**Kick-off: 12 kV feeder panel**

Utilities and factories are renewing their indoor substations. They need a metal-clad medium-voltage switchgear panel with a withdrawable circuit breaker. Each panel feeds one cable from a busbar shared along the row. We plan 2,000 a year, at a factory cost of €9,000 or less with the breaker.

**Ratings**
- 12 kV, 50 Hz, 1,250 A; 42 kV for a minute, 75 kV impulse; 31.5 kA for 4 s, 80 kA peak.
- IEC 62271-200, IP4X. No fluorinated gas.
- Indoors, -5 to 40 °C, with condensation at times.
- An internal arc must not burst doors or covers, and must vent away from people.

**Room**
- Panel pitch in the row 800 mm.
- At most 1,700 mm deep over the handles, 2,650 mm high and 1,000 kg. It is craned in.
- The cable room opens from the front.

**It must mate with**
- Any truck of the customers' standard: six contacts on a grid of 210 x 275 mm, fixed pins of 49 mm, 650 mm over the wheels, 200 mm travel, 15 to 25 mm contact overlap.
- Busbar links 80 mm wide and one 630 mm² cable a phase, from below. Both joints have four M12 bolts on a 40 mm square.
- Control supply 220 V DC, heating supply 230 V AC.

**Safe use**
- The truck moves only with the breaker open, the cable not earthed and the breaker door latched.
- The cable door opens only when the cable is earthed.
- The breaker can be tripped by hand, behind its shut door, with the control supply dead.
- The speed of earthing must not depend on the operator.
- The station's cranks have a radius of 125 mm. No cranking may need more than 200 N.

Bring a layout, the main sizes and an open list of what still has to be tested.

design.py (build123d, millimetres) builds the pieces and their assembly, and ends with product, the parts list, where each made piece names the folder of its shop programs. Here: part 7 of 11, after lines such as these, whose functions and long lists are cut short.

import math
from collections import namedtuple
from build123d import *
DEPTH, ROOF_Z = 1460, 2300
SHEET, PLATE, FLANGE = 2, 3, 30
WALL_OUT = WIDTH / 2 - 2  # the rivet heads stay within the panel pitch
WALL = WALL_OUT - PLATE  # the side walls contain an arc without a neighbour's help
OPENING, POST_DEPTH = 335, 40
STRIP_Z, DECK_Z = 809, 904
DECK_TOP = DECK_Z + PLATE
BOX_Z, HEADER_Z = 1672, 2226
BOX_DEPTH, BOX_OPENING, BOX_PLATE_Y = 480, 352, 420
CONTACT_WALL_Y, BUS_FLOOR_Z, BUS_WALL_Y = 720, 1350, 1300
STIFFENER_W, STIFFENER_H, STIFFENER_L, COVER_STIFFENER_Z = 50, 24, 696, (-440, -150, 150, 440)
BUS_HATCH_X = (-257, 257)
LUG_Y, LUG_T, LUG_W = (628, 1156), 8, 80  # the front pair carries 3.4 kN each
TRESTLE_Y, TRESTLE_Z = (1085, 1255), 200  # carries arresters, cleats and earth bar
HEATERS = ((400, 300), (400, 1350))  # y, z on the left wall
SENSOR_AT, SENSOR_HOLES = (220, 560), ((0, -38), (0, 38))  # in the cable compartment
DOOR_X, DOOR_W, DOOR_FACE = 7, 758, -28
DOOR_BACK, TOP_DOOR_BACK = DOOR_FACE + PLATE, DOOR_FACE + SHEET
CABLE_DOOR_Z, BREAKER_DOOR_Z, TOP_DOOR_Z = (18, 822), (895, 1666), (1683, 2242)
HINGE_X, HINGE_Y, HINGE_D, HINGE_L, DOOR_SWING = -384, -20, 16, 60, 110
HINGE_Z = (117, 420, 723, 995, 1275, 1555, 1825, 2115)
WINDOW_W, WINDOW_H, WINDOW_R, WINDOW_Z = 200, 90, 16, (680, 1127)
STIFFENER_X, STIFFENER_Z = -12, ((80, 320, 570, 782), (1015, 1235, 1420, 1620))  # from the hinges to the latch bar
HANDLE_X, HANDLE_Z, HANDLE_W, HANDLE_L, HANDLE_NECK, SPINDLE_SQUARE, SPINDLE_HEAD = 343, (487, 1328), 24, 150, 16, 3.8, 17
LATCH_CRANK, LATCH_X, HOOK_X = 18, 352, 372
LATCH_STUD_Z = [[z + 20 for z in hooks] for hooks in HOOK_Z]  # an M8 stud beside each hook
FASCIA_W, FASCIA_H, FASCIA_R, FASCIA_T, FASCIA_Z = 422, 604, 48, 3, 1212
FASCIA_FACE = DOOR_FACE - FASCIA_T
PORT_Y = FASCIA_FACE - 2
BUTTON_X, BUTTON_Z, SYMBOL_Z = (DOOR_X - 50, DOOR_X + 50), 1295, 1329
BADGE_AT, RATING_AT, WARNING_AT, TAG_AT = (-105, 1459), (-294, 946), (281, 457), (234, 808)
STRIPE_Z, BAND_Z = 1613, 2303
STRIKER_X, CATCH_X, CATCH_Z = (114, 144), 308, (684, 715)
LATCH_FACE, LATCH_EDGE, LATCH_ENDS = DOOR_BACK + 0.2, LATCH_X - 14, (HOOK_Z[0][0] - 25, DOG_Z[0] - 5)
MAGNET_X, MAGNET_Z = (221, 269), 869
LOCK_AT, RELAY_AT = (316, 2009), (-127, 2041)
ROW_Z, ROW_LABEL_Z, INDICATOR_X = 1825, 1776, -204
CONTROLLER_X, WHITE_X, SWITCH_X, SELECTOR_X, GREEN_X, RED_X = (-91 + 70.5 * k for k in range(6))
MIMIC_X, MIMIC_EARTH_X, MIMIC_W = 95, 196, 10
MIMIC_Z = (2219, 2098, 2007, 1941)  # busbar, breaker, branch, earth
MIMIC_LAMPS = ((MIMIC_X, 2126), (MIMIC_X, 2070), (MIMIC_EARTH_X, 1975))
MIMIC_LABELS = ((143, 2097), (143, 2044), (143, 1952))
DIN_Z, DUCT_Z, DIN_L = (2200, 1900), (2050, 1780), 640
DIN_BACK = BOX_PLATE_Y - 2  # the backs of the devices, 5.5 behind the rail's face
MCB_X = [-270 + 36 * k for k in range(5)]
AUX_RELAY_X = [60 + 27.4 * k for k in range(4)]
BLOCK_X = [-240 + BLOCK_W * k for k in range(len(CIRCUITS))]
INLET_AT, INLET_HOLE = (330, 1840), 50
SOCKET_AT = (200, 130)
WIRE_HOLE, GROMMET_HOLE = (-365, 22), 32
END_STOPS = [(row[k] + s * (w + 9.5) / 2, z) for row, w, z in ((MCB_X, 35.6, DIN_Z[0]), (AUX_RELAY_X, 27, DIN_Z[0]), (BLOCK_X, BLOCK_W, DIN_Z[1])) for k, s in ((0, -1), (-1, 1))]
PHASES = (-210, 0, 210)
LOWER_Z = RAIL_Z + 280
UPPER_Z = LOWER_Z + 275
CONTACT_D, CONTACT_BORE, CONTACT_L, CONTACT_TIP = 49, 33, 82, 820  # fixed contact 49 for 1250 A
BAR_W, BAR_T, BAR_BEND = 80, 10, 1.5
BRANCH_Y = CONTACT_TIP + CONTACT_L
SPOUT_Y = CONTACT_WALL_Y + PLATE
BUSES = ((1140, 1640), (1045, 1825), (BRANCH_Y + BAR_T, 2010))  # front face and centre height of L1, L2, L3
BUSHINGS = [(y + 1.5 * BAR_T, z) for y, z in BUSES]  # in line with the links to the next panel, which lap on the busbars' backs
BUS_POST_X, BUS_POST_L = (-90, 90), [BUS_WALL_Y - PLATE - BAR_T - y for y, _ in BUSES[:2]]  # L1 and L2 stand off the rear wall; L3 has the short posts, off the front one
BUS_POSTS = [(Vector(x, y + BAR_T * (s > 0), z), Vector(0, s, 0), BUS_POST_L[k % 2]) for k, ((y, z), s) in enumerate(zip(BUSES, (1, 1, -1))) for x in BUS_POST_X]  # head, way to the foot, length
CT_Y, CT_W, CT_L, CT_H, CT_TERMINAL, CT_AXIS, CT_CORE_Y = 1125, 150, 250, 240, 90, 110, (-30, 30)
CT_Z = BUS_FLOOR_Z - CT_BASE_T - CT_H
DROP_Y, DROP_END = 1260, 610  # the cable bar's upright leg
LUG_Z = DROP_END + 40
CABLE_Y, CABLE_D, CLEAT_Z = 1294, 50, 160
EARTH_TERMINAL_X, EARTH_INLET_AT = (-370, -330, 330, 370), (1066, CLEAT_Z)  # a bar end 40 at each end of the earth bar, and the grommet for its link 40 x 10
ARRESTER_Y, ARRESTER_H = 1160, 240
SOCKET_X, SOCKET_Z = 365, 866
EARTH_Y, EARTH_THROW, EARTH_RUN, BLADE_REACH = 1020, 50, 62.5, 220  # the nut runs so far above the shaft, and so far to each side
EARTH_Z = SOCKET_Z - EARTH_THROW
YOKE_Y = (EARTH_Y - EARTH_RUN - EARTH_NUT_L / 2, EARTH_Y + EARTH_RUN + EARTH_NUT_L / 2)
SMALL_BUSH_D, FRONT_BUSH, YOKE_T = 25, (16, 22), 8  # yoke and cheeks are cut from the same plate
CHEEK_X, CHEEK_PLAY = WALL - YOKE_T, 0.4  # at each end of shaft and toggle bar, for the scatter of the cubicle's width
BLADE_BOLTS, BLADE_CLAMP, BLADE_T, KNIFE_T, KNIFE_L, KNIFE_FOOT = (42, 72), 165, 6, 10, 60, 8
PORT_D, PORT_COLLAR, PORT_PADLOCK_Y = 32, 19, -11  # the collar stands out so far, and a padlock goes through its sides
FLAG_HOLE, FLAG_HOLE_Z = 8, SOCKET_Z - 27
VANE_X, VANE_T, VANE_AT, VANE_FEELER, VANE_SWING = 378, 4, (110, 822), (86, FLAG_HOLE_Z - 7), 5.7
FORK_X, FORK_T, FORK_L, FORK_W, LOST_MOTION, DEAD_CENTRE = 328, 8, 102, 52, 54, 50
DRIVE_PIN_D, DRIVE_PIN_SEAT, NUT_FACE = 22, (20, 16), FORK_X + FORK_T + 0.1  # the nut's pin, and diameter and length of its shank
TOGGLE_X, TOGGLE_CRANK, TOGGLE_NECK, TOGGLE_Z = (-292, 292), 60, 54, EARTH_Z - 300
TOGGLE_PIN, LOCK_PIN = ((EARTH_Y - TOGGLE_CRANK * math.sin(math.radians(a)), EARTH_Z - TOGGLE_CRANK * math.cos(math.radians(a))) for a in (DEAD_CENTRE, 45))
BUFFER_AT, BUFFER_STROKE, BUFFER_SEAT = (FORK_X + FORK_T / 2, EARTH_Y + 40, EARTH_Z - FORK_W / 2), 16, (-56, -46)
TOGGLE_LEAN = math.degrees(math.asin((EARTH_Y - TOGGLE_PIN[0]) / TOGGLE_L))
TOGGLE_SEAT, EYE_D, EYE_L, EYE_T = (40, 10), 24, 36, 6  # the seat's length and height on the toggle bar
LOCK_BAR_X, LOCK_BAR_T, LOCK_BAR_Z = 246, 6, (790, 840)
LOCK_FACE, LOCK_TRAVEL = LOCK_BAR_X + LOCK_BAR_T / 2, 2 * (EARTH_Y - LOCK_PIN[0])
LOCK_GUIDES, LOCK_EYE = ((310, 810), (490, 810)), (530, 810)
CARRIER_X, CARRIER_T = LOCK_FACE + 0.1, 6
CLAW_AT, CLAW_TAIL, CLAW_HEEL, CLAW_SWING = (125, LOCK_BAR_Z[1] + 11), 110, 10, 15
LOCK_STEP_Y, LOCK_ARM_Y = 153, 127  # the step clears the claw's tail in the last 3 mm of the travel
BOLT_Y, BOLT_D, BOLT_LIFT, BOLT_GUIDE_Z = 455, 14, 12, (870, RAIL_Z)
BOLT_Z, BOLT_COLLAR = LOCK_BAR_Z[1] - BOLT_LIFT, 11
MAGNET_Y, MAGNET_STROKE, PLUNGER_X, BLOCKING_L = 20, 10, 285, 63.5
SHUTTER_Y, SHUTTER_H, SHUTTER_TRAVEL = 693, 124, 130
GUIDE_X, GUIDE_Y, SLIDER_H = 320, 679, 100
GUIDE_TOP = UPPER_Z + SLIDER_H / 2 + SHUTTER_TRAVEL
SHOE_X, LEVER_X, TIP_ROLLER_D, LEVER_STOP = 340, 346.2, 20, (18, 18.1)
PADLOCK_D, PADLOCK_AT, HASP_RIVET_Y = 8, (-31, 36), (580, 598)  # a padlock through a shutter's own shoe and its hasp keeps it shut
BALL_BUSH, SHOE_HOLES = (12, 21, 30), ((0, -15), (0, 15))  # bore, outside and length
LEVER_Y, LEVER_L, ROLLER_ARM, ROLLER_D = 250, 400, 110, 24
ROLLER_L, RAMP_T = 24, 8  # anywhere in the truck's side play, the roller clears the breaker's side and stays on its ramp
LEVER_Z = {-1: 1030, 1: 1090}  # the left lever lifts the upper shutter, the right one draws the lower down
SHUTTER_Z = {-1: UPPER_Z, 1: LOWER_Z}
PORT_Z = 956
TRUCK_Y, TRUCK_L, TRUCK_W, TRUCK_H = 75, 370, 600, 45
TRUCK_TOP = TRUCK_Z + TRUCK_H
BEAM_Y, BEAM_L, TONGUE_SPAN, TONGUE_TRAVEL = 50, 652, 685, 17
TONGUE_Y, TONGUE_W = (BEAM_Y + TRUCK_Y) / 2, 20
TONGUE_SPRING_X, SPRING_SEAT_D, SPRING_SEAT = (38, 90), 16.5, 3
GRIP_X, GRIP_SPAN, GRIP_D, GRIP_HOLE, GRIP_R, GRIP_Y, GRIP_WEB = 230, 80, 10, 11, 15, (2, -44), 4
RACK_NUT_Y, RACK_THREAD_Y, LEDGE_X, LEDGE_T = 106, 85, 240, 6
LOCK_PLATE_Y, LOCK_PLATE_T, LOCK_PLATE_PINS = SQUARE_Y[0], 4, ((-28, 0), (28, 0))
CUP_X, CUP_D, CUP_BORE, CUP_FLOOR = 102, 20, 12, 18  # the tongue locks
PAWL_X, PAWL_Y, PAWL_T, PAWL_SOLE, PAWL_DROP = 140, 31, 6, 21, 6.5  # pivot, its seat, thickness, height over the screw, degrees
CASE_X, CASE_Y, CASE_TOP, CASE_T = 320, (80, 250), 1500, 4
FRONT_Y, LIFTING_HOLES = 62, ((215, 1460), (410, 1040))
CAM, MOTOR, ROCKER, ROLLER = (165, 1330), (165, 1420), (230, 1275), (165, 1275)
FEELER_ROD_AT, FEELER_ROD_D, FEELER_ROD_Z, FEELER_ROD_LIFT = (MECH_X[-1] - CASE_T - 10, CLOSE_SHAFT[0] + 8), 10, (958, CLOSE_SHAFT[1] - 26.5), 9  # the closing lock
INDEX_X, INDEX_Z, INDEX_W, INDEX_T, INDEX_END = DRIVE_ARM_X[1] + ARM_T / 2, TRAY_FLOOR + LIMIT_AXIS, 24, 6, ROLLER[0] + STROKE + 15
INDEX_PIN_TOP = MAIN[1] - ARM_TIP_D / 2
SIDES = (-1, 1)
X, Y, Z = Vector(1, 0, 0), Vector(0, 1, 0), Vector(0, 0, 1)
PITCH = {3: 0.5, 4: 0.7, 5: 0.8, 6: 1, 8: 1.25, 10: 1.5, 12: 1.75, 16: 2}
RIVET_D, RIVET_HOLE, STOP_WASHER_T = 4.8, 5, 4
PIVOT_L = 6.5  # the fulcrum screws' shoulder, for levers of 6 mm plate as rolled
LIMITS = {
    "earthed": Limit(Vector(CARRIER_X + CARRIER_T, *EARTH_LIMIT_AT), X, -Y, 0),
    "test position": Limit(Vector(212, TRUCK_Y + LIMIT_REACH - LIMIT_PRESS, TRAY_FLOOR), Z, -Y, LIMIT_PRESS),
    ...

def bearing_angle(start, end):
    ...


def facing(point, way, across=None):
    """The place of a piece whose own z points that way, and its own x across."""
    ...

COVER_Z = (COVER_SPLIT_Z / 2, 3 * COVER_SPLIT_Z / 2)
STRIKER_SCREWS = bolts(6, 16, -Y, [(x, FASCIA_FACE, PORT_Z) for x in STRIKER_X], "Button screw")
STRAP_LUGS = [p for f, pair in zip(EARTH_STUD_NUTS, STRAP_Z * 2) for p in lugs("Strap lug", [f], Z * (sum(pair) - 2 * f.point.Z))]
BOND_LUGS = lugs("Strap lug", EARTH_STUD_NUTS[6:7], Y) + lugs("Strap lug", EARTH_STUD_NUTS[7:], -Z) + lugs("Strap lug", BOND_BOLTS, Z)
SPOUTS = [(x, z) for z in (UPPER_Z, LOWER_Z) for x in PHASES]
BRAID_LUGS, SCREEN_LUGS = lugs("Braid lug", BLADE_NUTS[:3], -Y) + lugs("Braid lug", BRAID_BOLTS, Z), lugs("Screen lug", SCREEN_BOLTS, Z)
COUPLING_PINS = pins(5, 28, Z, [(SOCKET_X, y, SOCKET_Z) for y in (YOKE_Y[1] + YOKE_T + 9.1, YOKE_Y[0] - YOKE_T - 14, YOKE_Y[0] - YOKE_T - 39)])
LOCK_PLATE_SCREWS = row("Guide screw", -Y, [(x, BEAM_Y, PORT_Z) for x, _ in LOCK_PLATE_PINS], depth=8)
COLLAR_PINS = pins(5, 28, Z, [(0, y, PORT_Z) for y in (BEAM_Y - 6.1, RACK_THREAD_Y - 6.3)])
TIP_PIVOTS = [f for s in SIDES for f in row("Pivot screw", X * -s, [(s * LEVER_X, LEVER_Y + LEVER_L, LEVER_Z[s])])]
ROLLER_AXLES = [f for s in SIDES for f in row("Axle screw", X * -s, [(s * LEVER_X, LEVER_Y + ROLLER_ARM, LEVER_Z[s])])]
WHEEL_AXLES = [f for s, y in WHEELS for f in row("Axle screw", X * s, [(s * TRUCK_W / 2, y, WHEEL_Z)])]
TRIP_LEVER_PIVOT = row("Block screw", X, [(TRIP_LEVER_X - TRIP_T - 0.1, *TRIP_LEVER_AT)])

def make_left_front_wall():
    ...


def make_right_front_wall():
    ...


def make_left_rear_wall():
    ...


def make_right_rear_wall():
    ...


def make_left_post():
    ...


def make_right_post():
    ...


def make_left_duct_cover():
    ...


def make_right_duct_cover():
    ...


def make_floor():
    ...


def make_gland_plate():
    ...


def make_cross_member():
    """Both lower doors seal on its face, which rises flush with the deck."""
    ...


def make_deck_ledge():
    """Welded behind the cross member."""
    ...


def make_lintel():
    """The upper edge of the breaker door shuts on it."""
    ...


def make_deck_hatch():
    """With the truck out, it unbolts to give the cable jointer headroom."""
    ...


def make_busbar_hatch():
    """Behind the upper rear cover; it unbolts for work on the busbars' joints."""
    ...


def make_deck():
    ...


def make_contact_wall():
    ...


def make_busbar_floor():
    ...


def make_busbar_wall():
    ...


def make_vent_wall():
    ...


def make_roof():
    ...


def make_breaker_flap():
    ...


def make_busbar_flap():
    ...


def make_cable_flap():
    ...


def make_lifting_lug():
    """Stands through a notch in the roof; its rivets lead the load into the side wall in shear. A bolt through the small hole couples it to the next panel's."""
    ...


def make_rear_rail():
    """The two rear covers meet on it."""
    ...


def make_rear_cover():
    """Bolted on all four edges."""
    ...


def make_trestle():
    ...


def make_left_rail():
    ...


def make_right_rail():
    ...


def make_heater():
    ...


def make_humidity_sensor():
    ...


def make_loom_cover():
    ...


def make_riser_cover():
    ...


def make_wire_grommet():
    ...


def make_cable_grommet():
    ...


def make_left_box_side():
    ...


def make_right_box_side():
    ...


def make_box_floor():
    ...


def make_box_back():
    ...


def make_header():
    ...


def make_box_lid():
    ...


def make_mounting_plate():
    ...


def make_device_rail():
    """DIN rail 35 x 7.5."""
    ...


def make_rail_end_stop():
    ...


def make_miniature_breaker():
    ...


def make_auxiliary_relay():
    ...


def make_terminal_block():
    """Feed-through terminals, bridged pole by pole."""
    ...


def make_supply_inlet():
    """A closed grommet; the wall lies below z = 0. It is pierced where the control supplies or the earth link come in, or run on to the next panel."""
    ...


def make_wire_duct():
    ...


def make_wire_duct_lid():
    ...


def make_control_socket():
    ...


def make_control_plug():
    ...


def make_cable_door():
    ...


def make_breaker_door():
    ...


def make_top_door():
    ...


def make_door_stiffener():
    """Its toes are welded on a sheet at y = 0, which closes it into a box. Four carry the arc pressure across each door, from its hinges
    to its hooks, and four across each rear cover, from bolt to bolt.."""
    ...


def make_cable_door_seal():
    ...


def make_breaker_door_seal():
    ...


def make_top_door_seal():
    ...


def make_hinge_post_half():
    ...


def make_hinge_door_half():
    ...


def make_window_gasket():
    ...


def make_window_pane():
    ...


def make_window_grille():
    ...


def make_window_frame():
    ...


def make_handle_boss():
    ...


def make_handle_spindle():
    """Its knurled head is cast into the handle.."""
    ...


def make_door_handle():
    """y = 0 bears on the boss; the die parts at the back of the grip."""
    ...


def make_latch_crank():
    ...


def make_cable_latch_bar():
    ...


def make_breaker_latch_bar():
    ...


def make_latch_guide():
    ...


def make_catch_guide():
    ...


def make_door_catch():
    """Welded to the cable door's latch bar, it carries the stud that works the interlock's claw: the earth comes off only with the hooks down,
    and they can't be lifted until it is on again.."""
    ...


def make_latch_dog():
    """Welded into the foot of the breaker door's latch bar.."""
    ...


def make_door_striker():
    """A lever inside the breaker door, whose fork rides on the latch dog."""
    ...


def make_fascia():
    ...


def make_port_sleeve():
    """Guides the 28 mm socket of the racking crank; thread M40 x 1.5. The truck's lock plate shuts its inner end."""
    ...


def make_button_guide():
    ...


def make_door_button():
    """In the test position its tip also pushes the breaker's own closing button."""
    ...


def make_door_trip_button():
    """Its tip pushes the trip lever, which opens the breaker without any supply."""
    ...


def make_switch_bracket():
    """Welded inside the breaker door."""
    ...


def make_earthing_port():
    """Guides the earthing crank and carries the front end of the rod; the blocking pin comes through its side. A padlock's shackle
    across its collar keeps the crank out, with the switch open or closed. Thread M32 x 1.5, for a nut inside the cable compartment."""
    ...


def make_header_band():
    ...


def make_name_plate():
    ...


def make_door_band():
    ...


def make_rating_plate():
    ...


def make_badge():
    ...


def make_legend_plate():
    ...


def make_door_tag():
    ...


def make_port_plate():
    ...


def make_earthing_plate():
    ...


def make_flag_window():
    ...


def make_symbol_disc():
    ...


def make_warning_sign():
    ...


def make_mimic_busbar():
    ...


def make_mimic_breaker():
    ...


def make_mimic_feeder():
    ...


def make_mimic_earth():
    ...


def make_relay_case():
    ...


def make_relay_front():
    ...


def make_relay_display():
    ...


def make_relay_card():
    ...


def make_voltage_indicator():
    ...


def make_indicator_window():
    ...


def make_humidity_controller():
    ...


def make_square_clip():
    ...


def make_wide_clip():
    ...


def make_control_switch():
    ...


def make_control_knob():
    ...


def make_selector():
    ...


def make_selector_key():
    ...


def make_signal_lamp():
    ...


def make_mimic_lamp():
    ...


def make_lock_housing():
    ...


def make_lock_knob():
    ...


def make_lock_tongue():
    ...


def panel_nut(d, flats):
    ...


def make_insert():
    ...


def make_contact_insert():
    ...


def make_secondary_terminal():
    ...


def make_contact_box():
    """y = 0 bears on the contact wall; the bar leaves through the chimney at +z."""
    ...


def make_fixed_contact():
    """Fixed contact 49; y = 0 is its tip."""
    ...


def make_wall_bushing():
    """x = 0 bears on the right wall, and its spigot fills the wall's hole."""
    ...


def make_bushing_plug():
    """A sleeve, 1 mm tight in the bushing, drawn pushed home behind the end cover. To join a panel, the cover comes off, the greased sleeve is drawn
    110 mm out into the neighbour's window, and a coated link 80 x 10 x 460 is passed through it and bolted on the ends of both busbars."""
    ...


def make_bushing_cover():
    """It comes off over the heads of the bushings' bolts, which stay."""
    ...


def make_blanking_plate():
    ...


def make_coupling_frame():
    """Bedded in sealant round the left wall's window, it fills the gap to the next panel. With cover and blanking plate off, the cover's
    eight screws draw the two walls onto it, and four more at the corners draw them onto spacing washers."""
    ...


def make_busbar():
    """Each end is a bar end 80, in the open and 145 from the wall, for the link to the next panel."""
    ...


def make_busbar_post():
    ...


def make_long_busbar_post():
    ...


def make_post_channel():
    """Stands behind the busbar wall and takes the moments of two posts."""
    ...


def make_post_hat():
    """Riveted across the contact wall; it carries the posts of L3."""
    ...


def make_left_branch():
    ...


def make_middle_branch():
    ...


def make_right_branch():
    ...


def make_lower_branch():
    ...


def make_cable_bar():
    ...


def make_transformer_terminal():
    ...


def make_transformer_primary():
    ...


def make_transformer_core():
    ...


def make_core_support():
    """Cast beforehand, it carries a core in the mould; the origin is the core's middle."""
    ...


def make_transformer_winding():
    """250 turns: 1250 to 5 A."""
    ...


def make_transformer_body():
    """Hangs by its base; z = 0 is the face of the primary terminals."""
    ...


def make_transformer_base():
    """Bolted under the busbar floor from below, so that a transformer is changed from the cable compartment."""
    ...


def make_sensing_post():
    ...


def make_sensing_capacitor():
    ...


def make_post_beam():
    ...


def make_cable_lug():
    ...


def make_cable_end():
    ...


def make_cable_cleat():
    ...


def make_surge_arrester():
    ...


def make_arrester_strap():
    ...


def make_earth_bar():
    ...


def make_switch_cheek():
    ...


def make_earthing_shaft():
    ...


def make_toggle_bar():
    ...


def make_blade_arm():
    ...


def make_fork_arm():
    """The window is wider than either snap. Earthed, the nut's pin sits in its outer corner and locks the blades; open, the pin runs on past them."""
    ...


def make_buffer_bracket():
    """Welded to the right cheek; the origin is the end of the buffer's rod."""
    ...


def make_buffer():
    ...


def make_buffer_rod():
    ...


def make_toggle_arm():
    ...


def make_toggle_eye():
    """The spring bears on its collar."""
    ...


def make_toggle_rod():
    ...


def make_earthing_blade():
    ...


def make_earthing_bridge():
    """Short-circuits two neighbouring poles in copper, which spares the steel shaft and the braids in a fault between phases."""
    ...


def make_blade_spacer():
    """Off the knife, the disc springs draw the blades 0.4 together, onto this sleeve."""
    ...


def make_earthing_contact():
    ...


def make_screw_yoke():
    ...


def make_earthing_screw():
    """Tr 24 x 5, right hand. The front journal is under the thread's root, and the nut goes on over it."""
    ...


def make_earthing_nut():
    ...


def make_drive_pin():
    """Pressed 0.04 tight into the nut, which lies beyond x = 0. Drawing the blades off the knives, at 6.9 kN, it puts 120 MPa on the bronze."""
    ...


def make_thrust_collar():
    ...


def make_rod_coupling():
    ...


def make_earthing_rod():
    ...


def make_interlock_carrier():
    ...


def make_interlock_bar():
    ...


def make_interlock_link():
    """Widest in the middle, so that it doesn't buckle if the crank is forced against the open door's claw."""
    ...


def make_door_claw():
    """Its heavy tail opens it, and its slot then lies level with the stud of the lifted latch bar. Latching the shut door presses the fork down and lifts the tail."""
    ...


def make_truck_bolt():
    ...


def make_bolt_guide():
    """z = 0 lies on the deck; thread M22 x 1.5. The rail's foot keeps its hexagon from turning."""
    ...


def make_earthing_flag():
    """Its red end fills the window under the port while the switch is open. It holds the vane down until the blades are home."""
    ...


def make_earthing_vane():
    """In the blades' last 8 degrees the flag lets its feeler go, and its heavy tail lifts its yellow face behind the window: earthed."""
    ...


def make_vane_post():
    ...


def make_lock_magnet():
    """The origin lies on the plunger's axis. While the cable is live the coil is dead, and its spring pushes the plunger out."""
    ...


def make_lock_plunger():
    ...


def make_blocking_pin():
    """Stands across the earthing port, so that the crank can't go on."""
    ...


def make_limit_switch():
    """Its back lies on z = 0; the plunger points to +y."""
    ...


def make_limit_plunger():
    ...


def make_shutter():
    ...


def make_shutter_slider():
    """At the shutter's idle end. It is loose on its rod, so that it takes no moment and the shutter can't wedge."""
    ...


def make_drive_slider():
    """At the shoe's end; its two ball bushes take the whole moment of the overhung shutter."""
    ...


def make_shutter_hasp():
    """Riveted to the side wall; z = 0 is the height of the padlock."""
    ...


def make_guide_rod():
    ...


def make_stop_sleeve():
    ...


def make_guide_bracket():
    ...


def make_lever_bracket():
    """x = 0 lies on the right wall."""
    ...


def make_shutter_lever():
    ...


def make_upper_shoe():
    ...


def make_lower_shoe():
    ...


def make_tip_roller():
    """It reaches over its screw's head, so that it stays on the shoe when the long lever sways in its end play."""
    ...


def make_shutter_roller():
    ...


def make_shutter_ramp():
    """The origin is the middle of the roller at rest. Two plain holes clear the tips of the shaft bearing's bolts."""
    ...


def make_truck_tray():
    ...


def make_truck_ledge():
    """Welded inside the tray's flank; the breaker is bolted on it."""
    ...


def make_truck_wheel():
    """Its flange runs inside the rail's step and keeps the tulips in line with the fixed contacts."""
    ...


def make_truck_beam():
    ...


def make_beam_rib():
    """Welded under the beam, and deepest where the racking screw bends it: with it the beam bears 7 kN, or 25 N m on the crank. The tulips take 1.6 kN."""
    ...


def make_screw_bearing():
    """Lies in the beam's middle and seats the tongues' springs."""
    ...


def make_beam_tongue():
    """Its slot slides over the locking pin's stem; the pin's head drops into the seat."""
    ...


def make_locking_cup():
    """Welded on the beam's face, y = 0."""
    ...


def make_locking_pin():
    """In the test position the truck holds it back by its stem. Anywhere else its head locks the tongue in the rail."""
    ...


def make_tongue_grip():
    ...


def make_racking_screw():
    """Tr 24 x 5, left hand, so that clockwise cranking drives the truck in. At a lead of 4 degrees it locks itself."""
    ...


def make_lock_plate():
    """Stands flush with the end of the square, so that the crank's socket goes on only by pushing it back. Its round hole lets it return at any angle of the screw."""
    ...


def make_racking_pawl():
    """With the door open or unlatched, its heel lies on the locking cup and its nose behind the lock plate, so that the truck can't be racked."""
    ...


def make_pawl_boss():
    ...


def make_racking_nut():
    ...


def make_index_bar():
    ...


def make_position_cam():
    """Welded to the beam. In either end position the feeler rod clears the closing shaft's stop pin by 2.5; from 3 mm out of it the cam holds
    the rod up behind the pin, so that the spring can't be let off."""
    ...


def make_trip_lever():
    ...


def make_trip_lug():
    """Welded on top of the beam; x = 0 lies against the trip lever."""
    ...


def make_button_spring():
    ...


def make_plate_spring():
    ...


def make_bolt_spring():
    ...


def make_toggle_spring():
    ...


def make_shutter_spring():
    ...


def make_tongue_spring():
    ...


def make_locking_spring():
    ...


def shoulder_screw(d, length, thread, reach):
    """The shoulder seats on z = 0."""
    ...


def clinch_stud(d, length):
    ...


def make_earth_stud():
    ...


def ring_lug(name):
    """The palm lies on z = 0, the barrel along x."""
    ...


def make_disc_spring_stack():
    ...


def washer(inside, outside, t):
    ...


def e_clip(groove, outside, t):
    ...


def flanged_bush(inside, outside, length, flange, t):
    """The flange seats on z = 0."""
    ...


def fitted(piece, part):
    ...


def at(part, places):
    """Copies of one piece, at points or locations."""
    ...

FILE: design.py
DAMPER = "hydraulic damper M20 x 1.5, stroke 5, 25 J, spring return"


def made(name, material, finish):
    return {"folder": name.lower().replace(" ", "_"), "material": material, "finish": finish}


def bought(name, material, finish, grams, *threads):
    return {"bought": name, "material": material, "finish": finish, "grams": grams, **({"threads": threads} if threads else {})}


def thread(male, d, start, end, way=Z, pitch=None):
    return {"male": male, "d": d, "pitch": pitch or PITCH[d], "from": way * start, "to": way * end}


def many(piece, last, first=1):
    return [f"{piece}-{k}" for k in range(first, last + 1)]


def nth(k, *pieces):
    return [f"{piece}-{k}" for piece in pieces]


def names(*rows):
    return [f.copy for fixes in rows for f in fixes]


def put(copies, *moves):
    """A step of the order; the moves lead from the place outward."""
    copies = [copies] if isinstance(copies, str) else copies
    return {"put": copies, "path": list(moves)} if moves else {"put": copies}


def in_place(copies, how):
    return {**put(copies), "in_place": how}


def fit(*rows, travel=20, then=()):
    """Steps that put in these rows of fasteners, each along its own axis; then: the further moves to the outside."""
    steps = []
    for fixes in rows:
        for way in dict.fromkeys(tuple(f.way) for f in fixes):
            same = [f for f in fixes if tuple(f.way) == way]
            steps.append(put(names(same), Vector(way) * (same[0].depth + travel), *then))
    return steps


def on_side(fixes, side):
    return [f for f in fixes if f.point.X * side > 0]


def group(name, *steps):
    return {"group": name, "steps": list(steps)}


def within(*steps):
    """All copies that these steps put in."""
    return [c for step in steps for c in (within(*step["steps"]) if "steps" in step else step["put"]) if not c.startswith("@")]


def tapped(d, mouths, run):
    return [{"male": False, "d": d, "pitch": PITCH[d], "from": mouth, "to": Vector(mouth) + run} for mouth in mouths]


def on(body, *points):
    return [(body, p) for p in points]


def cable(d, finish, *corners):
    """A run through these corners, bent at four diameters where there is room. A corner is on the frame unless it names its body."""
    carriers, points = zip(*((c[0], Vector(c[1])) if len(c) == 2 else ("frame", Vector(c)) for c in dict.fromkeys(corners)))
    through = []
    for k, (start, end) in enumerate(zip(points, points[1:])):
        way, bends = (end - start).normalized(), (k > 0, k < len(points) - 2)
        back = min(4 * d, 0.95 * (end - start).length / max(1, sum(bends)))
        through += [[carriers[k], start + way * back * bends[0], way], [carriers[k + 1], end - way * back * bends[1], way]]
    return {"d": d, "finish": finish, "through": through}


if __name__ == "__main__":
    assembly = Compound(children=[
        Location() * make_floor(),  # Floor-1
        Location() * make_left_front_wall(),  # Left front wall-1
        Location() * make_right_front_wall(),  # Right front wall-1
        Location() * make_left_rear_wall(),  # Left rear wall-1
        Location() * make_right_rear_wall(),  # Right rear wall-1
        Location() * make_left_post(),  # Left post-1
        Location() * make_right_post(),  # Right post-1
        Location() * make_left_duct_cover(),  # Left duct cover-1
        Location() * make_right_duct_cover(),  # Right duct cover-1
        Location() * make_cross_member(),  # Cross member-1
        Location() * make_deck_ledge(),  # Deck ledge-1
        Location() * make_lintel(),  # Lintel-1
        Location() * make_deck(),  # Deck-1
        Location() * make_deck_hatch(),  # Deck hatch-1
        Location() * make_contact_wall(),  # Contact wall-1
        Location() * make_busbar_floor(),  # Busbar floor-1
        Location() * make_busbar_wall(),  # Busbar wall-1
        *at(make_busbar_hatch(), [(x, 0, 0) for x in BUS_HATCH_X]),  # Busbar hatch
        Location() * make_vent_wall(),  # Vent wall-1
        Location() * make_roof(),  # Roof-1
        Location() * make_breaker_flap(),  # Breaker flap-1
        Location() * make_busbar_flap(),  # Busbar flap-1
        Location() * make_cable_flap(),  # Cable flap-1
        *at(make_lifting_lug(), [Location((s * WALL, y, ROOF_Z), (0, 0, 90 - 90 * s)) for s in SIDES for y in LUG_Y]),  # Lifting lug
        Location() * make_rear_rail(),  # Rear rail-1
        *at(make_rear_cover(), [(0, DEPTH, z) for z in COVER_Z]),  # Rear cover
        Location() * make_trestle(),  # Trestle-1
        Pos(0, CABLE_Y, PLATE) * make_gland_plate(),  # Gland plate-1
        Location() * make_left_rail(),  # Left rail-1
        Location() * make_right_rail(),  # Right rail-1
        *at(make_heater(), [(-WALL, y, z) for y, z in HEATERS]),  # Heater
        Pos(-WALL, *SENSOR_AT) * make_humidity_sensor(),  # Humidity sensor-1
        Location() * make_loom_cover(),  # Loom cover-1
        Location() * make_riser_cover(),  # Riser cover-1
        *at(make_wire_grommet(), [Pos(*WIRE_HOLE, BOX_Z + SHEET), *(facing((-SOCKET_X, POST_DEPTH, z), -Y) for z in (SOCKET_Z, *(z for _, z in HEATERS)))]),  # Wire grommet
        *at(make_cable_grommet(), [(x, CABLE_Y, 2 * PLATE) for x in PHASES]),  # Cable grommet
        Location() * make_left_box_side(),  # Left box side-1
        Location() * make_right_box_side(),  # Right box side-1
        Location() * make_box_floor(),  # Box floor-1
        Location() * make_box_back(),  # Box back-1
        Location() * make_header(),  # Header-1
        Location() * make_box_lid(),  # Box lid-1
        Location() * make_mounting_plate(),  # Mounting plate-1
        Pos(0, 0, BAND_Z) * make_header_band(),  # Header band-1
        Pos(DOOR_X, -2, BAND_Z) * make_name_plate(),  # Name plate-1
        *at(make_device_rail(), [(0, BOX_PLATE_Y, z) for z in DIN_Z]),  # Device rail
        *at(make_miniature_breaker(), [facing((x, DIN_BACK, DIN_Z[0]), -Y) for x in MCB_X]),  # Miniature breaker
        *at(make_auxiliary_relay(), [facing((x, DIN_BACK, DIN_Z[0]), -Y) for x in AUX_RELAY_X]),  # Auxiliary relay
        *at(make_terminal_block(), [facing((x, DIN_BACK, DIN_Z[1]), -Y) for x in BLOCK_X[:-1]]),  # Terminal block
        facing((BLOCK_X[-1], DIN_BACK, DIN_Z[1]), -Y) * make_terminal_block(),  # Earth terminal-1
        *at(make_supply_inlet(), [facing((s * WALL_OUT, *centre), X * s) for centre in (INLET_AT, EARTH_INLET_AT) for s in SIDES]),  # Supply inlet
        *at(make_rail_end_stop(), [facing((x, DIN_BACK, z), -Y) for x, z in END_STOPS]),  # Rail end stop
        *at(make_wire_duct(), [(0, BOX_PLATE_Y, z) for z in DUCT_Z]),  # Wire duct
        *at(make_wire_duct_lid(), [(0, BOX_PLATE_Y, z) for z in DUCT_Z]),  # Wire duct lid
        Pos(*SOCKET_AT, BOX_Z) * make_control_socket(),  # Control socket-1
        Pos(*SOCKET_AT, BOX_Z) * make_control_plug(),  # Control plug-1
        Location() * make_cable_door(),  # Cable door-1
        Location() * make_breaker_door(),  # Breaker door-1
        Location() * make_top_door(),  # Top door-1
        *at(make_door_stiffener(), [(STIFFENER_X, DOOR_BACK, z) for heights in STIFFENER_Z for z in heights] + [Location((0, DEPTH, z + v), (0, 0, 180)) for z in COVER_Z for v in COVER_STIFFENER_Z]),  # Door stiffener
        Pos(DOOR_X, 0, sum(CABLE_DOOR_Z) / 2) * make_cable_door_seal(),  # Cable door seal-1
        Pos(DOOR_X, 0, sum(BREAKER_DOOR_Z) / 2) * make_breaker_door_seal(),  # Breaker door seal-1
        Pos(DOOR_X, 0, sum(TOP_DOOR_Z) / 2) * make_top_door_seal(),  # Top door seal-1
        *fitted("Earth stud", make_earth_stud()),  # Earth stud
        *at(ring_lug("Strap lug"), STRAP_LUGS + BOND_LUGS),  # Strap lug
        *at(make_hinge_post_half(), [(HINGE_X, HINGE_Y, z) for z in HINGE_Z]),  # Hinge post half
        *at(make_hinge_door_half(), [(HINGE_X, HINGE_Y, z) for z in HINGE_Z]),  # Hinge door half
        *fitted("Latch stud", clinch_stud(8, 15)),  # Latch stud
        *at(make_window_gasket(), [(DOOR_X, DOOR_BACK + SHEET, z) for z in WINDOW_Z]),  # Window gasket
        *at(make_window_pane(), [(DOOR_X, DOOR_BACK + SHEET + 2, z) for z in WINDOW_Z]),  # Window pane
        *at(make_window_frame(), [(DOOR_X, DOOR_BACK + SHEET + 8, z) for z in WINDOW_Z]),  # Window frame
        *at(make_window_grille(), [(DOOR_X, DOOR_BACK, z) for z in WINDOW_Z]),  # Window grille
        *at(make_handle_boss(), [(HANDLE_X, DOOR_FACE, z) for z in HANDLE_Z]),  # Handle boss
        *at(make_door_handle(), [(HANDLE_X, DOOR_FACE - 8, z) for z in HANDLE_Z]),  # Door handle
        *at(make_handle_spindle(), [(HANDLE_X, DOOR_FACE - 8, z) for z in HANDLE_Z]),  # Handle spindle
        *at(make_latch_crank(), [(HANDLE_X, DOOR_BACK + 4, z) for z in HANDLE_Z]),  # Latch crank
        Location() * make_cable_latch_bar(),  # Cable latch bar-1
        Location() * make_breaker_latch_bar(),  # Breaker latch bar-1
        *at(make_latch_guide(), [(LATCH_X, DOOR_BACK, z) for heights in LATCH_STUD_Z for z in heights]),  # Latch guide
        Location() * make_door_catch(),  # Door catch-1
        *fitted("Catch guide", make_catch_guide()),  # Catch guide
        Location() * make_latch_dog(),  # Latch dog-1
        Pos(STRIKER_X[1], LATCH_FACE, PORT_Z) * make_door_striker(),  # Door striker-1
        *at(washer(6.4, 10.5, -FASCIA_T), [facing(f.point, f.way) for f in STRIKER_SCREWS]),  # Fascia sleeve
        Pos(DOOR_X, DOOR_FACE, FASCIA_Z) * make_fascia(),  # Fascia-1
        Pos(0, FASCIA_FACE, PORT_Z) * make_port_plate(),  # Port plate-1
        Pos(0, PORT_Y, PORT_Z) * make_port_sleeve(),  # Port sleeve-1
        *at(make_button_guide(), [(x, FASCIA_FACE, BUTTON_Z) for x in BUTTON_X]),  # Button guide
        Pos(BUTTON_X[0], FASCIA_FACE, BUTTON_Z) * make_door_trip_button(),  # Door trip button-1

        Pos(BUTTON_X[1], FASCIA_FACE, BUTTON_Z) * make_door_button(),  # Door button-1
        Location() * make_switch_bracket(),  # Switch bracket-1
        *at(make_button_spring(), [facing((x, FASCIA_FACE + 2, BUTTON_Z), Y) for x in BUTTON_X] + [facing((INDEX_X, ROLLER[0], INDEX_PIN_TOP - 6), -Z)]),  # Button spring
        *at(e_clip(6, 12, 0.7), [facing((x, y, BUTTON_Z), Y) for y in (FASCIA_FACE + 40, FRONT_Y + 20) for x in BUTTON_X]),  # Button clip
        *at(panel_nut(22, 27), [(x, DOOR_BACK, BUTTON_Z) for x in BUTTON_X] + [(x, TOP_DOOR_BACK, z) for x, z in (LOCK_AT, *((x, ROW_Z) for x in (WHITE_X, SELECTOR_X, GREEN_X, RED_X)))]),  # Panel nut
        Pos(0, DOOR_BACK, PORT_Z) * panel_nut(40, 46),  # Port nut-1
        *at(make_symbol_disc(), [(x, FASCIA_FACE, SYMBOL_Z) for x in BUTTON_X]),  # Symbol disc
        Pos(BADGE_AT[0], FASCIA_FACE, BADGE_AT[1]) * make_badge(),  # Badge-1
        Pos(DOOR_X, DOOR_FACE, STRIPE_Z) * make_door_band(),  # Door band-1
        Pos(RATING_AT[0], DOOR_FACE, RATING_AT[1]) * make_rating_plate(),  # Rating plate-1
        Pos(WARNING_AT[0], DOOR_FACE, WARNING_AT[1]) * make_warning_sign(),  # Warning sign-1
        Pos(TAG_AT[0], DOOR_FACE, TAG_AT[1]) * make_door_tag(),  # Door tag-1
        Pos(SOCKET_X, 0, SOCKET_Z) * make_earthing_plate(),  # Earthing plate-1
        Pos(SOCKET_X, 0, SOCKET_Z) * make_earthing_port(),  # Earthing port-1
        Location((SOCKET_X, POST_DEPTH + SHEET, SOCKET_Z), (0, 30, 0)) * panel_nut(PORT_D, 36),  # Earthing port nut-1
        Pos(SOCKET_X, 0, FLAG_HOLE_Z) * make_flag_window(),  # Flag window-1
        Pos(MIMIC_X, DOOR_FACE, MIMIC_Z[0]) * make_mimic_busbar(),  # Mimic busbar-1
        Pos(MIMIC_X, DOOR_FACE, MIMIC_Z[1]) * make_mimic_breaker(),  # Mimic breaker-1
        Pos(MIMIC_X, DOOR_FACE, MIMIC_Z[2]) * make_mimic_feeder(),  # Mimic feeder-1
        Pos(MIMIC_EARTH_X, DOOR_FACE, MIMIC_Z[3]) * make_mimic_earth(),  # Mimic earth-1
        *at(make_legend_plate(), [(x, DOOR_FACE, z) for x, z in (*MIMIC_LABELS, *((x, ROW_LABEL_Z) for x in (WHITE_X, SWITCH_X, SELECTOR_X, GREEN_X, RED_X)))]),  # Legend plate
        *at(make_mimic_lamp(), [(x, DOOR_FACE, z) for x, z in MIMIC_LAMPS]),  # Mimic lamp
        Pos(RELAY_AT[0], DOOR_FACE, RELAY_AT[1]) * make_relay_case(),  # Relay case-1
        Pos(RELAY_AT[0], DOOR_FACE, RELAY_AT[1]) * make_relay_front(),  # Relay front-1
        Pos(RELAY_AT[0], DOOR_FACE - 16, RELAY_AT[1] + 44) * make_relay_display(),  # Relay display-1
        *at(make_relay_card(), [(RELAY_AT[0] + x, DOOR_FACE - 17, RELAY_AT[1] - 47) for x in (-28, 28)]),  # Relay card
        Pos(INDICATOR_X, DOOR_FACE, ROW_Z) * make_voltage_indicator(),  # Voltage indicator-1
        Pos(INDICATOR_X, DOOR_FACE, ROW_Z) * make_indicator_window(),  # Indicator window-1
        Pos(CONTROLLER_X, DOOR_FACE, ROW_Z) * make_humidity_controller(),  # Humidity controller-1
        Pos(SWITCH_X, DOOR_FACE, ROW_Z) * make_control_switch(),  # Control switch-1
        Pos(SWITCH_X, DOOR_FACE, ROW_Z) * make_control_knob(),  # Control knob-1
        Pos(SELECTOR_X, DOOR_FACE, ROW_Z) * make_selector(),  # Selector-1
        Pos(SELECTOR_X, DOOR_FACE, ROW_Z) * make_selector_key(),  # Selector key-1
        *at(make_square_clip(), [(x, TOP_DOOR_BACK, ROW_Z) for x in (CONTROLLER_X, SWITCH_X)]),  # Square clip
        Pos(INDICATOR_X, TOP_DOOR_BACK, ROW_Z) * make_wide_clip(),  # Wide clip-1
        Pos(WHITE_X, DOOR_FACE, ROW_Z) * make_signal_lamp(),  # White lamp-1
        Pos(GREEN_X, DOOR_FACE, ROW_Z) * make_signal_lamp(),  # Green lamp-1
        Pos(RED_X, DOOR_FACE, ROW_Z) * make_signal_lamp(),  # Red lamp-1
        Pos(LOCK_AT[0], DOOR_FACE, LOCK_AT[1]) * make_lock_housing(),  # Lock housing-1
        Pos(LOCK_AT[0], DOOR_FACE, LOCK_AT[1]) * make_lock_knob(),  # Lock knob-1
        Pos(LOCK_AT[0], PLATE + 0.2, LOCK_AT[1]) * make_lock_tongue(),  # Lock tongue-1
        *at(make_contact_box(), [Location((x, SPOUT_Y, z), (0, 180 * (z == LOWER_Z), 0)) for x, z in SPOUTS]),  # Contact box
        *at(make_contact_insert(), [facing((x, BRANCH_Y + BAR_T, z), -Y) for x, z in SPOUTS]),  # Contact insert
        *fitted("Insert", make_insert()),  # Insert
        *at(make_fixed_contact(), [(x, CONTACT_TIP, z) for x, z in SPOUTS]),  # Fixed contact
        *at(make_wall_bushing(), [(WALL, y, z) for y, z in BUSHINGS]),  # Wall bushing
        *at(make_bushing_plug(), [(WALL, y, z) for y, z in BUSHINGS]),  # Bushing plug
        Location() * make_bushing_cover(),  # Bushing cover-1
        Location() * make_blanking_plate(),  # Blanking plate-1
        Location() * make_coupling_frame(),  # Coupling frame-1
        *at(make_busbar(), [(0, y, z) for y, z in BUSES]),  # Busbar
        *at(make_busbar_post(), [Location(head, (0, 0, 90 - 90 * way.Y)) for head, way, _ in BUS_POSTS[:2] + BUS_POSTS[4:]]),  # Busbar post
        *at(make_long_busbar_post(), [head for head, _, _ in BUS_POSTS[2:4]]),  # Long busbar post
        *at(make_post_channel(), [(x, 0, 0) for x in BUS_POST_X]),  # Post channel
        Location() * make_post_hat(),  # Post hat-1
        Pos(PHASES[0], BRANCH_Y, UPPER_Z) * make_left_branch(),  # Left branch-1
        Pos(PHASES[1], BRANCH_Y, UPPER_Z) * make_middle_branch(),  # Middle branch-1
        Pos(PHASES[2], BRANCH_Y, UPPER_Z) * make_right_branch(),  # Right branch-1
        *at(make_lower_branch(), [(x, BRANCH_Y, LOWER_Z) for x in PHASES]),  # Lower branch
        *at(make_cable_bar(), [(x, DROP_Y, CT_Z) for x in PHASES]),  # Cable bar
        *at(make_transformer_body(), [(x, CT_Y, CT_Z) for x in PHASES]),  # Transformer body
        *at(make_transformer_base(), [(x, CT_Y, BUS_FLOOR_Z) for x in PHASES]),  # Transformer base
        *at(make_transformer_terminal(), [(x, CT_Y + s * CT_TERMINAL, CT_Z) for x in PHASES for s in SIDES]),  # Transformer terminal
        *at(make_transformer_primary(), [(x, CT_Y, CT_Z + CT_AXIS) for x in PHASES]),  # Transformer primary
        *at(make_transformer_core(), [(x, CT_Y + y, CT_Z + CT_AXIS) for x in PHASES for y in CT_CORE_Y]),  # Transformer core
        *at(make_core_support(), [(x, CT_Y + y, CT_Z + CT_AXIS) for x in PHASES for y in CT_CORE_Y]),  # Core support
        *at(make_transformer_winding(), [(x, CT_Y + y, CT_Z + CT_AXIS) for x in PHASES for y in CT_CORE_Y]),  # Transformer winding
        *fitted("Secondary terminal", make_secondary_terminal()),  # Secondary terminal
        *at(make_sensing_post(), [(x, DROP_Y + BAR_T, EARTH_Z) for x in PHASES]),  # Sensing post
        *at(make_sensing_capacitor(), [(x, DROP_Y + BAR_T, EARTH_Z) for x in PHASES]),  # Sensing capacitor
        Location() * make_post_beam(),  # Post beam-1
        *at(make_cable_lug(), [(x, DROP_Y + BAR_T, LUG_Z) for x in PHASES]),  # Cable lug
        *at(make_cable_end(), [(x, CABLE_Y, 0) for x in PHASES]),  # Cable end
        *at(make_cable_cleat(), [(x, CABLE_Y, CLEAT_Z) for x in PHASES]),  # Cable cleat
        *at(make_surge_arrester(), [(x, ARRESTER_Y, TRESTLE_Z) for x in PHASES]),  # Surge arrester
        *at(make_arrester_strap(), [(x, ARRESTER_Y, TRESTLE_Z + ARRESTER_H) for x in PHASES]),  # Arrester strap
        Pos(0, TRESTLE_Y[0], CLEAT_Z) * make_earth_bar(),  # Earth bar-1
        *at(ring_lug("Braid lug"), BRAID_LUGS),  # Braid lug
        *at(ring_lug("Screen lug"), SCREEN_LUGS),  # Screen lug
        *at(make_switch_cheek(), [(s * (CHEEK_X + YOKE_T / 2), EARTH_Y, EARTH_Z) for s in SIDES]),  # Switch cheek
        *at(flanged_bush(20, SMALL_BUSH_D, YOKE_T + 3, 32, 3), [facing((s * CHEEK_X, EARTH_Y, EARTH_Z), X * -s) for s in SIDES] + [facing((SOCKET_X, YOKE_Y[1] + YOKE_T, SOCKET_Z), Y)]),  # Small bush
        facing((SOCKET_X, YOKE_Y[0] - YOKE_T, SOCKET_Z), -Y) * flanged_bush(*FRONT_BUSH, YOKE_T + 3, 28, 3),  # Front bush-1
        Pos(0, EARTH_Y, EARTH_Z) * make_earthing_shaft(),  # Earthing shaft-1
        *at(make_blade_arm(), [(x, EARTH_Y, EARTH_Z) for x in PHASES]),  # Blade arm
        Pos(FORK_X + FORK_T / 2, EARTH_Y, EARTH_Z) * make_fork_arm(),  # Fork arm-1
        Pos(BUFFER_AT) * make_buffer_bracket(),  # Buffer bracket-1
        facing(BUFFER_AT, -Z) * make_buffer(),  # Buffer-1
        facing(BUFFER_AT, -Z) * make_buffer_rod(),  # Buffer rod-1
        Location(Vector(BUFFER_AT) + Z * BUFFER_SEAT[1], (90, 0, 0)) * panel_nut(25, 32),  # Buffer nut-1
        *at(make_toggle_arm(), [Location((x + 8.1, EARTH_Y, EARTH_Z), (-DEAD_CENTRE, 0, 0)) for x in TOGGLE_X] + [Location((LOCK_FACE - 5, EARTH_Y, EARTH_Z), (-45, 0, 0))]),  # Toggle arm
        *at(make_toggle_eye(), [Location((x, *TOGGLE_PIN), (TOGGLE_LEAN, 0, 0)) for x in TOGGLE_X]),  # Toggle eye
        *at(make_toggle_rod(), [Location((x, *TOGGLE_PIN), (TOGGLE_LEAN, 0, 0)) for x in TOGGLE_X]),  # Toggle rod
        Location((0, EARTH_Y, TOGGLE_Z), (TOGGLE_LEAN, 0, 0)) * make_toggle_bar(),  # Toggle bar-1
        *at(make_toggle_spring(), [Location((x, EARTH_Y, TOGGLE_Z), (TOGGLE_LEAN, 0, 0)) * Pos(Z=TOGGLE_SEAT[1]) for x in TOGGLE_X]),  # Toggle spring
        *at(make_earthing_blade(), [(x + s * (KNIFE_T + BLADE_T) / 2, EARTH_Y, EARTH_Z) for x in PHASES for s in SIDES]),  # Earthing blade
        *at(make_earthing_bridge(), [((left + right) / 2, EARTH_Y, EARTH_Z) for left, right in zip(PHASES, PHASES[1:])]),  # Earthing bridge
        *at(make_blade_spacer(), [(x - KNIFE_T / 2, EARTH_Y, EARTH_Z - BLADE_CLAMP) for x in PHASES]),  # Blade spacer
        *fitted("Disc spring stack", make_disc_spring_stack()),  # Disc spring stack
        *at(make_earthing_contact(), [(x, DROP_Y, EARTH_Z) for x in PHASES]),  # Earthing contact
        Location() * make_screw_yoke(),  # Screw yoke-1
        Pos(SOCKET_X, YOKE_Y[0], SOCKET_Z) * make_earthing_screw(),  # Earthing screw-1
        Pos(SOCKET_X, EARTH_Y + EARTH_RUN, SOCKET_Z) * make_earthing_nut(),  # Earthing nut-1
        Pos(NUT_FACE, EARTH_Y + EARTH_RUN, SOCKET_Z) * make_drive_pin(),  # Drive pin-1
        *at(make_thrust_collar(), [f.point - Z * 14 for f in COUPLING_PINS[:1] + COLLAR_PINS]),  # Thrust collar
        Pos(SOCKET_X, YOKE_Y[0], SOCKET_Z) * make_rod_coupling(),  # Rod coupling-1
        Pos(SOCKET_X, 0, SOCKET_Z) * make_earthing_rod(),  # Earthing rod-1
        Location() * make_interlock_carrier(),  # Interlock carrier-1
        Location() * make_interlock_bar(),  # Interlock bar-1
        Location((CARRIER_X, *LOCK_EYE), (bearing_angle(LOCK_EYE, LOCK_PIN), 0, 0)) * make_interlock_link(),  # Interlock link-1
        Pos(LOCK_FACE - LOCK_BAR_T, *CLAW_AT) * make_door_claw(),  # Door claw-1
        Pos(LOCK_BAR_X, BOLT_Y, BOLT_Z) * make_truck_bolt(),  # Truck bolt-1
        Pos(LOCK_BAR_X, BOLT_Y, BOLT_Z + BOLT_COLLAR) * make_bolt_spring(),  # Bolt spring-1
        Pos(LOCK_BAR_X, BOLT_Y, DECK_TOP) * make_bolt_guide(),  # Bolt guide-1
        Location((LOCK_BAR_X, BOLT_Y, DECK_Z), (-90, 0, 0)) * panel_nut(22, 27),  # Panel nut-8
        Pos(SOCKET_X, LOCK_ARM_Y, FLAG_HOLE_Z) * make_earthing_flag(),  # Earthing flag-1
        Location() * make_earthing_vane(),  # Earthing vane-1
        facing((WALL, *VANE_AT), -X) * make_vane_post(),  # Vane post-1
        *at(make_limit_switch(), [facing(m.seat, m.way, m.plunger.cross(m.way)) for m in LIMITS.values()]),  # Limit switch
        *at(make_limit_plunger(), [facing(m.seat - m.plunger * m.pressed, m.way, m.plunger.cross(m.way)) for m in LIMITS.values()]),  # Limit plunger
        Pos(sum(MAGNET_X) / 2, MAGNET_Y, MAGNET_Z) * make_lock_magnet(),  # Lock magnet-1
        Pos(PLUNGER_X, MAGNET_Y, MAGNET_Z) * make_lock_plunger(),  # Lock plunger-1
        Pos(PLUNGER_X, MAGNET_Y, MAGNET_Z) * make_blocking_pin(),  # Blocking pin-1
        *fitted("Pivot screw", shoulder_screw(10, PIVOT_L, 8, 8)),  # Pivot screw
        *fitted("Axle screw", shoulder_screw(10, 16, 8, 13)),  # Axle screw
        *at(make_shutter(), [(0, SHUTTER_Y, SHUTTER_Z[s]) for s in SIDES]),  # Shutter
        *at(make_shutter_slider(), [Location((-s * GUIDE_X, GUIDE_Y, SHUTTER_Z[s]), (0, 90 + 90 * s, 0)) for s in SIDES]),  # Shutter slider
        *at(make_drive_slider(), [Location((s * GUIDE_X, GUIDE_Y, SHUTTER_Z[s]), (0, 90 - 90 * s, 0)) for s in SIDES]),  # Drive slider
        *at(washer(BALL_BUSH[0] + 0.04, *BALL_BUSH[1:]), [facing((s * GUIDE_X, GUIDE_Y, SHUTTER_Z[s] + v * SLIDER_H / 2), Z * -v) for s in SIDES for v in SIDES]),  # Ball bush
        *at(make_shutter_hasp(), [Location((0, 0, SHUTTER_Z[s] + PADLOCK_AT[1]), (0, 90 - 90 * s, 0)) for s in SIDES]),  # Shutter hasp
        *at(make_guide_rod(), [(s * GUIDE_X, GUIDE_Y, DECK_TOP) for s in SIDES]),  # Guide rod
        *at(make_stop_sleeve(), [(s * GUIDE_X, GUIDE_Y, (LOWER_Z + UPPER_Z) / 2) for s in SIDES]),  # Stop sleeve
        *at(make_guide_bracket(), [(s * GUIDE_X, GUIDE_Y, GUIDE_TOP) for s in SIDES]),  # Guide bracket
        *at(make_shutter_spring(), [(s * GUIDE_X, GUIDE_Y, DECK_TOP) for s in SIDES]),  # Shutter spring
        *at(make_lever_bracket(), [Location((s * WALL, LEVER_Y, LEVER_Z[s]), (0, 90 - 90 * s, 0)) for s in SIDES]),  # Lever bracket
        *at(make_shutter_lever(), [(s * (LEVER_X + 3), LEVER_Y, LEVER_Z[s]) for s in SIDES]),  # Shutter lever
        Pos(-SHOE_X - 3, GUIDE_Y, UPPER_Z) * make_upper_shoe(),  # Upper shoe-1
        Pos(SHOE_X + 3, GUIDE_Y, LOWER_Z) * make_lower_shoe(),  # Lower shoe-1
        *at(make_tip_roller(), [facing(f.point, f.way) for f in TIP_PIVOTS]),  # Tip roller
        *at(make_shutter_roller(), [facing(f.point, f.way) for f in ROLLER_AXLES]),  # Shutter roller
        *at(make_shutter_ramp(), [Location((s * (CASE_X + RAMP_T / 2), LEVER_Y + ROLLER_ARM, LEVER_Z[s]), (0, 90 + 90 * s, 0)) for s in SIDES]),  # Shutter ramp
        Location() * make_truck_tray(),  # Truck tray-1
        *at(make_truck_ledge(), [Location((0, 0, TRUCK_TOP - LEDGE_T / 2), (0, 90 - 90 * s, 0)) for s in SIDES]),  # Truck ledge
        *at(make_truck_wheel(), [facing(f.point, f.way) for f in WHEEL_AXLES]),  # Truck wheel
        Pos(0, BEAM_Y, PORT_Z) * make_truck_beam(),  # Truck beam-1
        Pos(Z=PORT_Z - TRUCK_H / 2) * make_beam_rib(),  # Beam rib-1
        Pos(0, BEAM_Y + 2, PORT_Z) * make_screw_bearing(),  # Screw bearing-1
        Pos(X=FEELER_ROD_AT[0]) * make_position_cam(),  # Position cam-1
        Pos(X=TRIP_LEVER_PIVOT[0].point.X) * make_trip_lug(),  # Trip lug-1
        Location() * make_trip_lever(),  # Trip lever-1
        *at(make_beam_tongue(), [Location((s * GRIP_X, TONGUE_Y, PORT_Z), (0, 90 - 90 * s, 0)) for s in SIDES]),  # Beam tongue
        *at(make_tongue_grip(), [(s * GRIP_X, TONGUE_Y, PORT_Z) for s in SIDES]),  # Tongue grip
        *at(make_tongue_spring(), [facing((s * TONGUE_SPRING_X[0], TONGUE_Y, PORT_Z), X * s) for s in SIDES]),  # Tongue spring
        *at(make_locking_cup(), [(s * CUP_X, BEAM_Y, PORT_Z) for s in SIDES]),  # Locking cup
        *at(make_locking_pin(), [(s * CUP_X, TRUCK_Y, PORT_Z) for s in SIDES]),  # Locking pin
        *at(make_locking_spring(), [facing((s * CUP_X, CUP_FLOOR, PORT_Z), Y) for s in SIDES]),  # Locking spring
        Pos(PAWL_X, PAWL_Y, PORT_Z) * make_pawl_boss(),  # Pawl boss-1
        Pos(PAWL_X, PAWL_Y - 0.1, PORT_Z) * make_racking_pawl(),  # Racking pawl-1
        Pos(0, BEAM_Y, PORT_Z) * make_racking_screw(),  # Racking screw-1
        Pos(0, RACK_NUT_Y, PORT_Z) * make_racking_nut(),  # Racking nut-1
        *fitted("Stop washer", washer(8.4, 32, STOP_WASHER_T)),  # Stop washer
        Pos(0, LOCK_PLATE_Y, PORT_Z) * make_lock_plate(),  # Lock plate-1
        *at(make_plate_spring(), [facing(f.point, f.way) for f in LOCK_PLATE_SCREWS]),  # Plate spring
        *fitted("Guide screw", shoulder_screw(10, BEAM_Y - LOCK_PLATE_Y, 8, 13)),  # Guide screw
        Pos(INDEX_X, 0, INDEX_Z) * make_index_bar(),  # Index bar-1
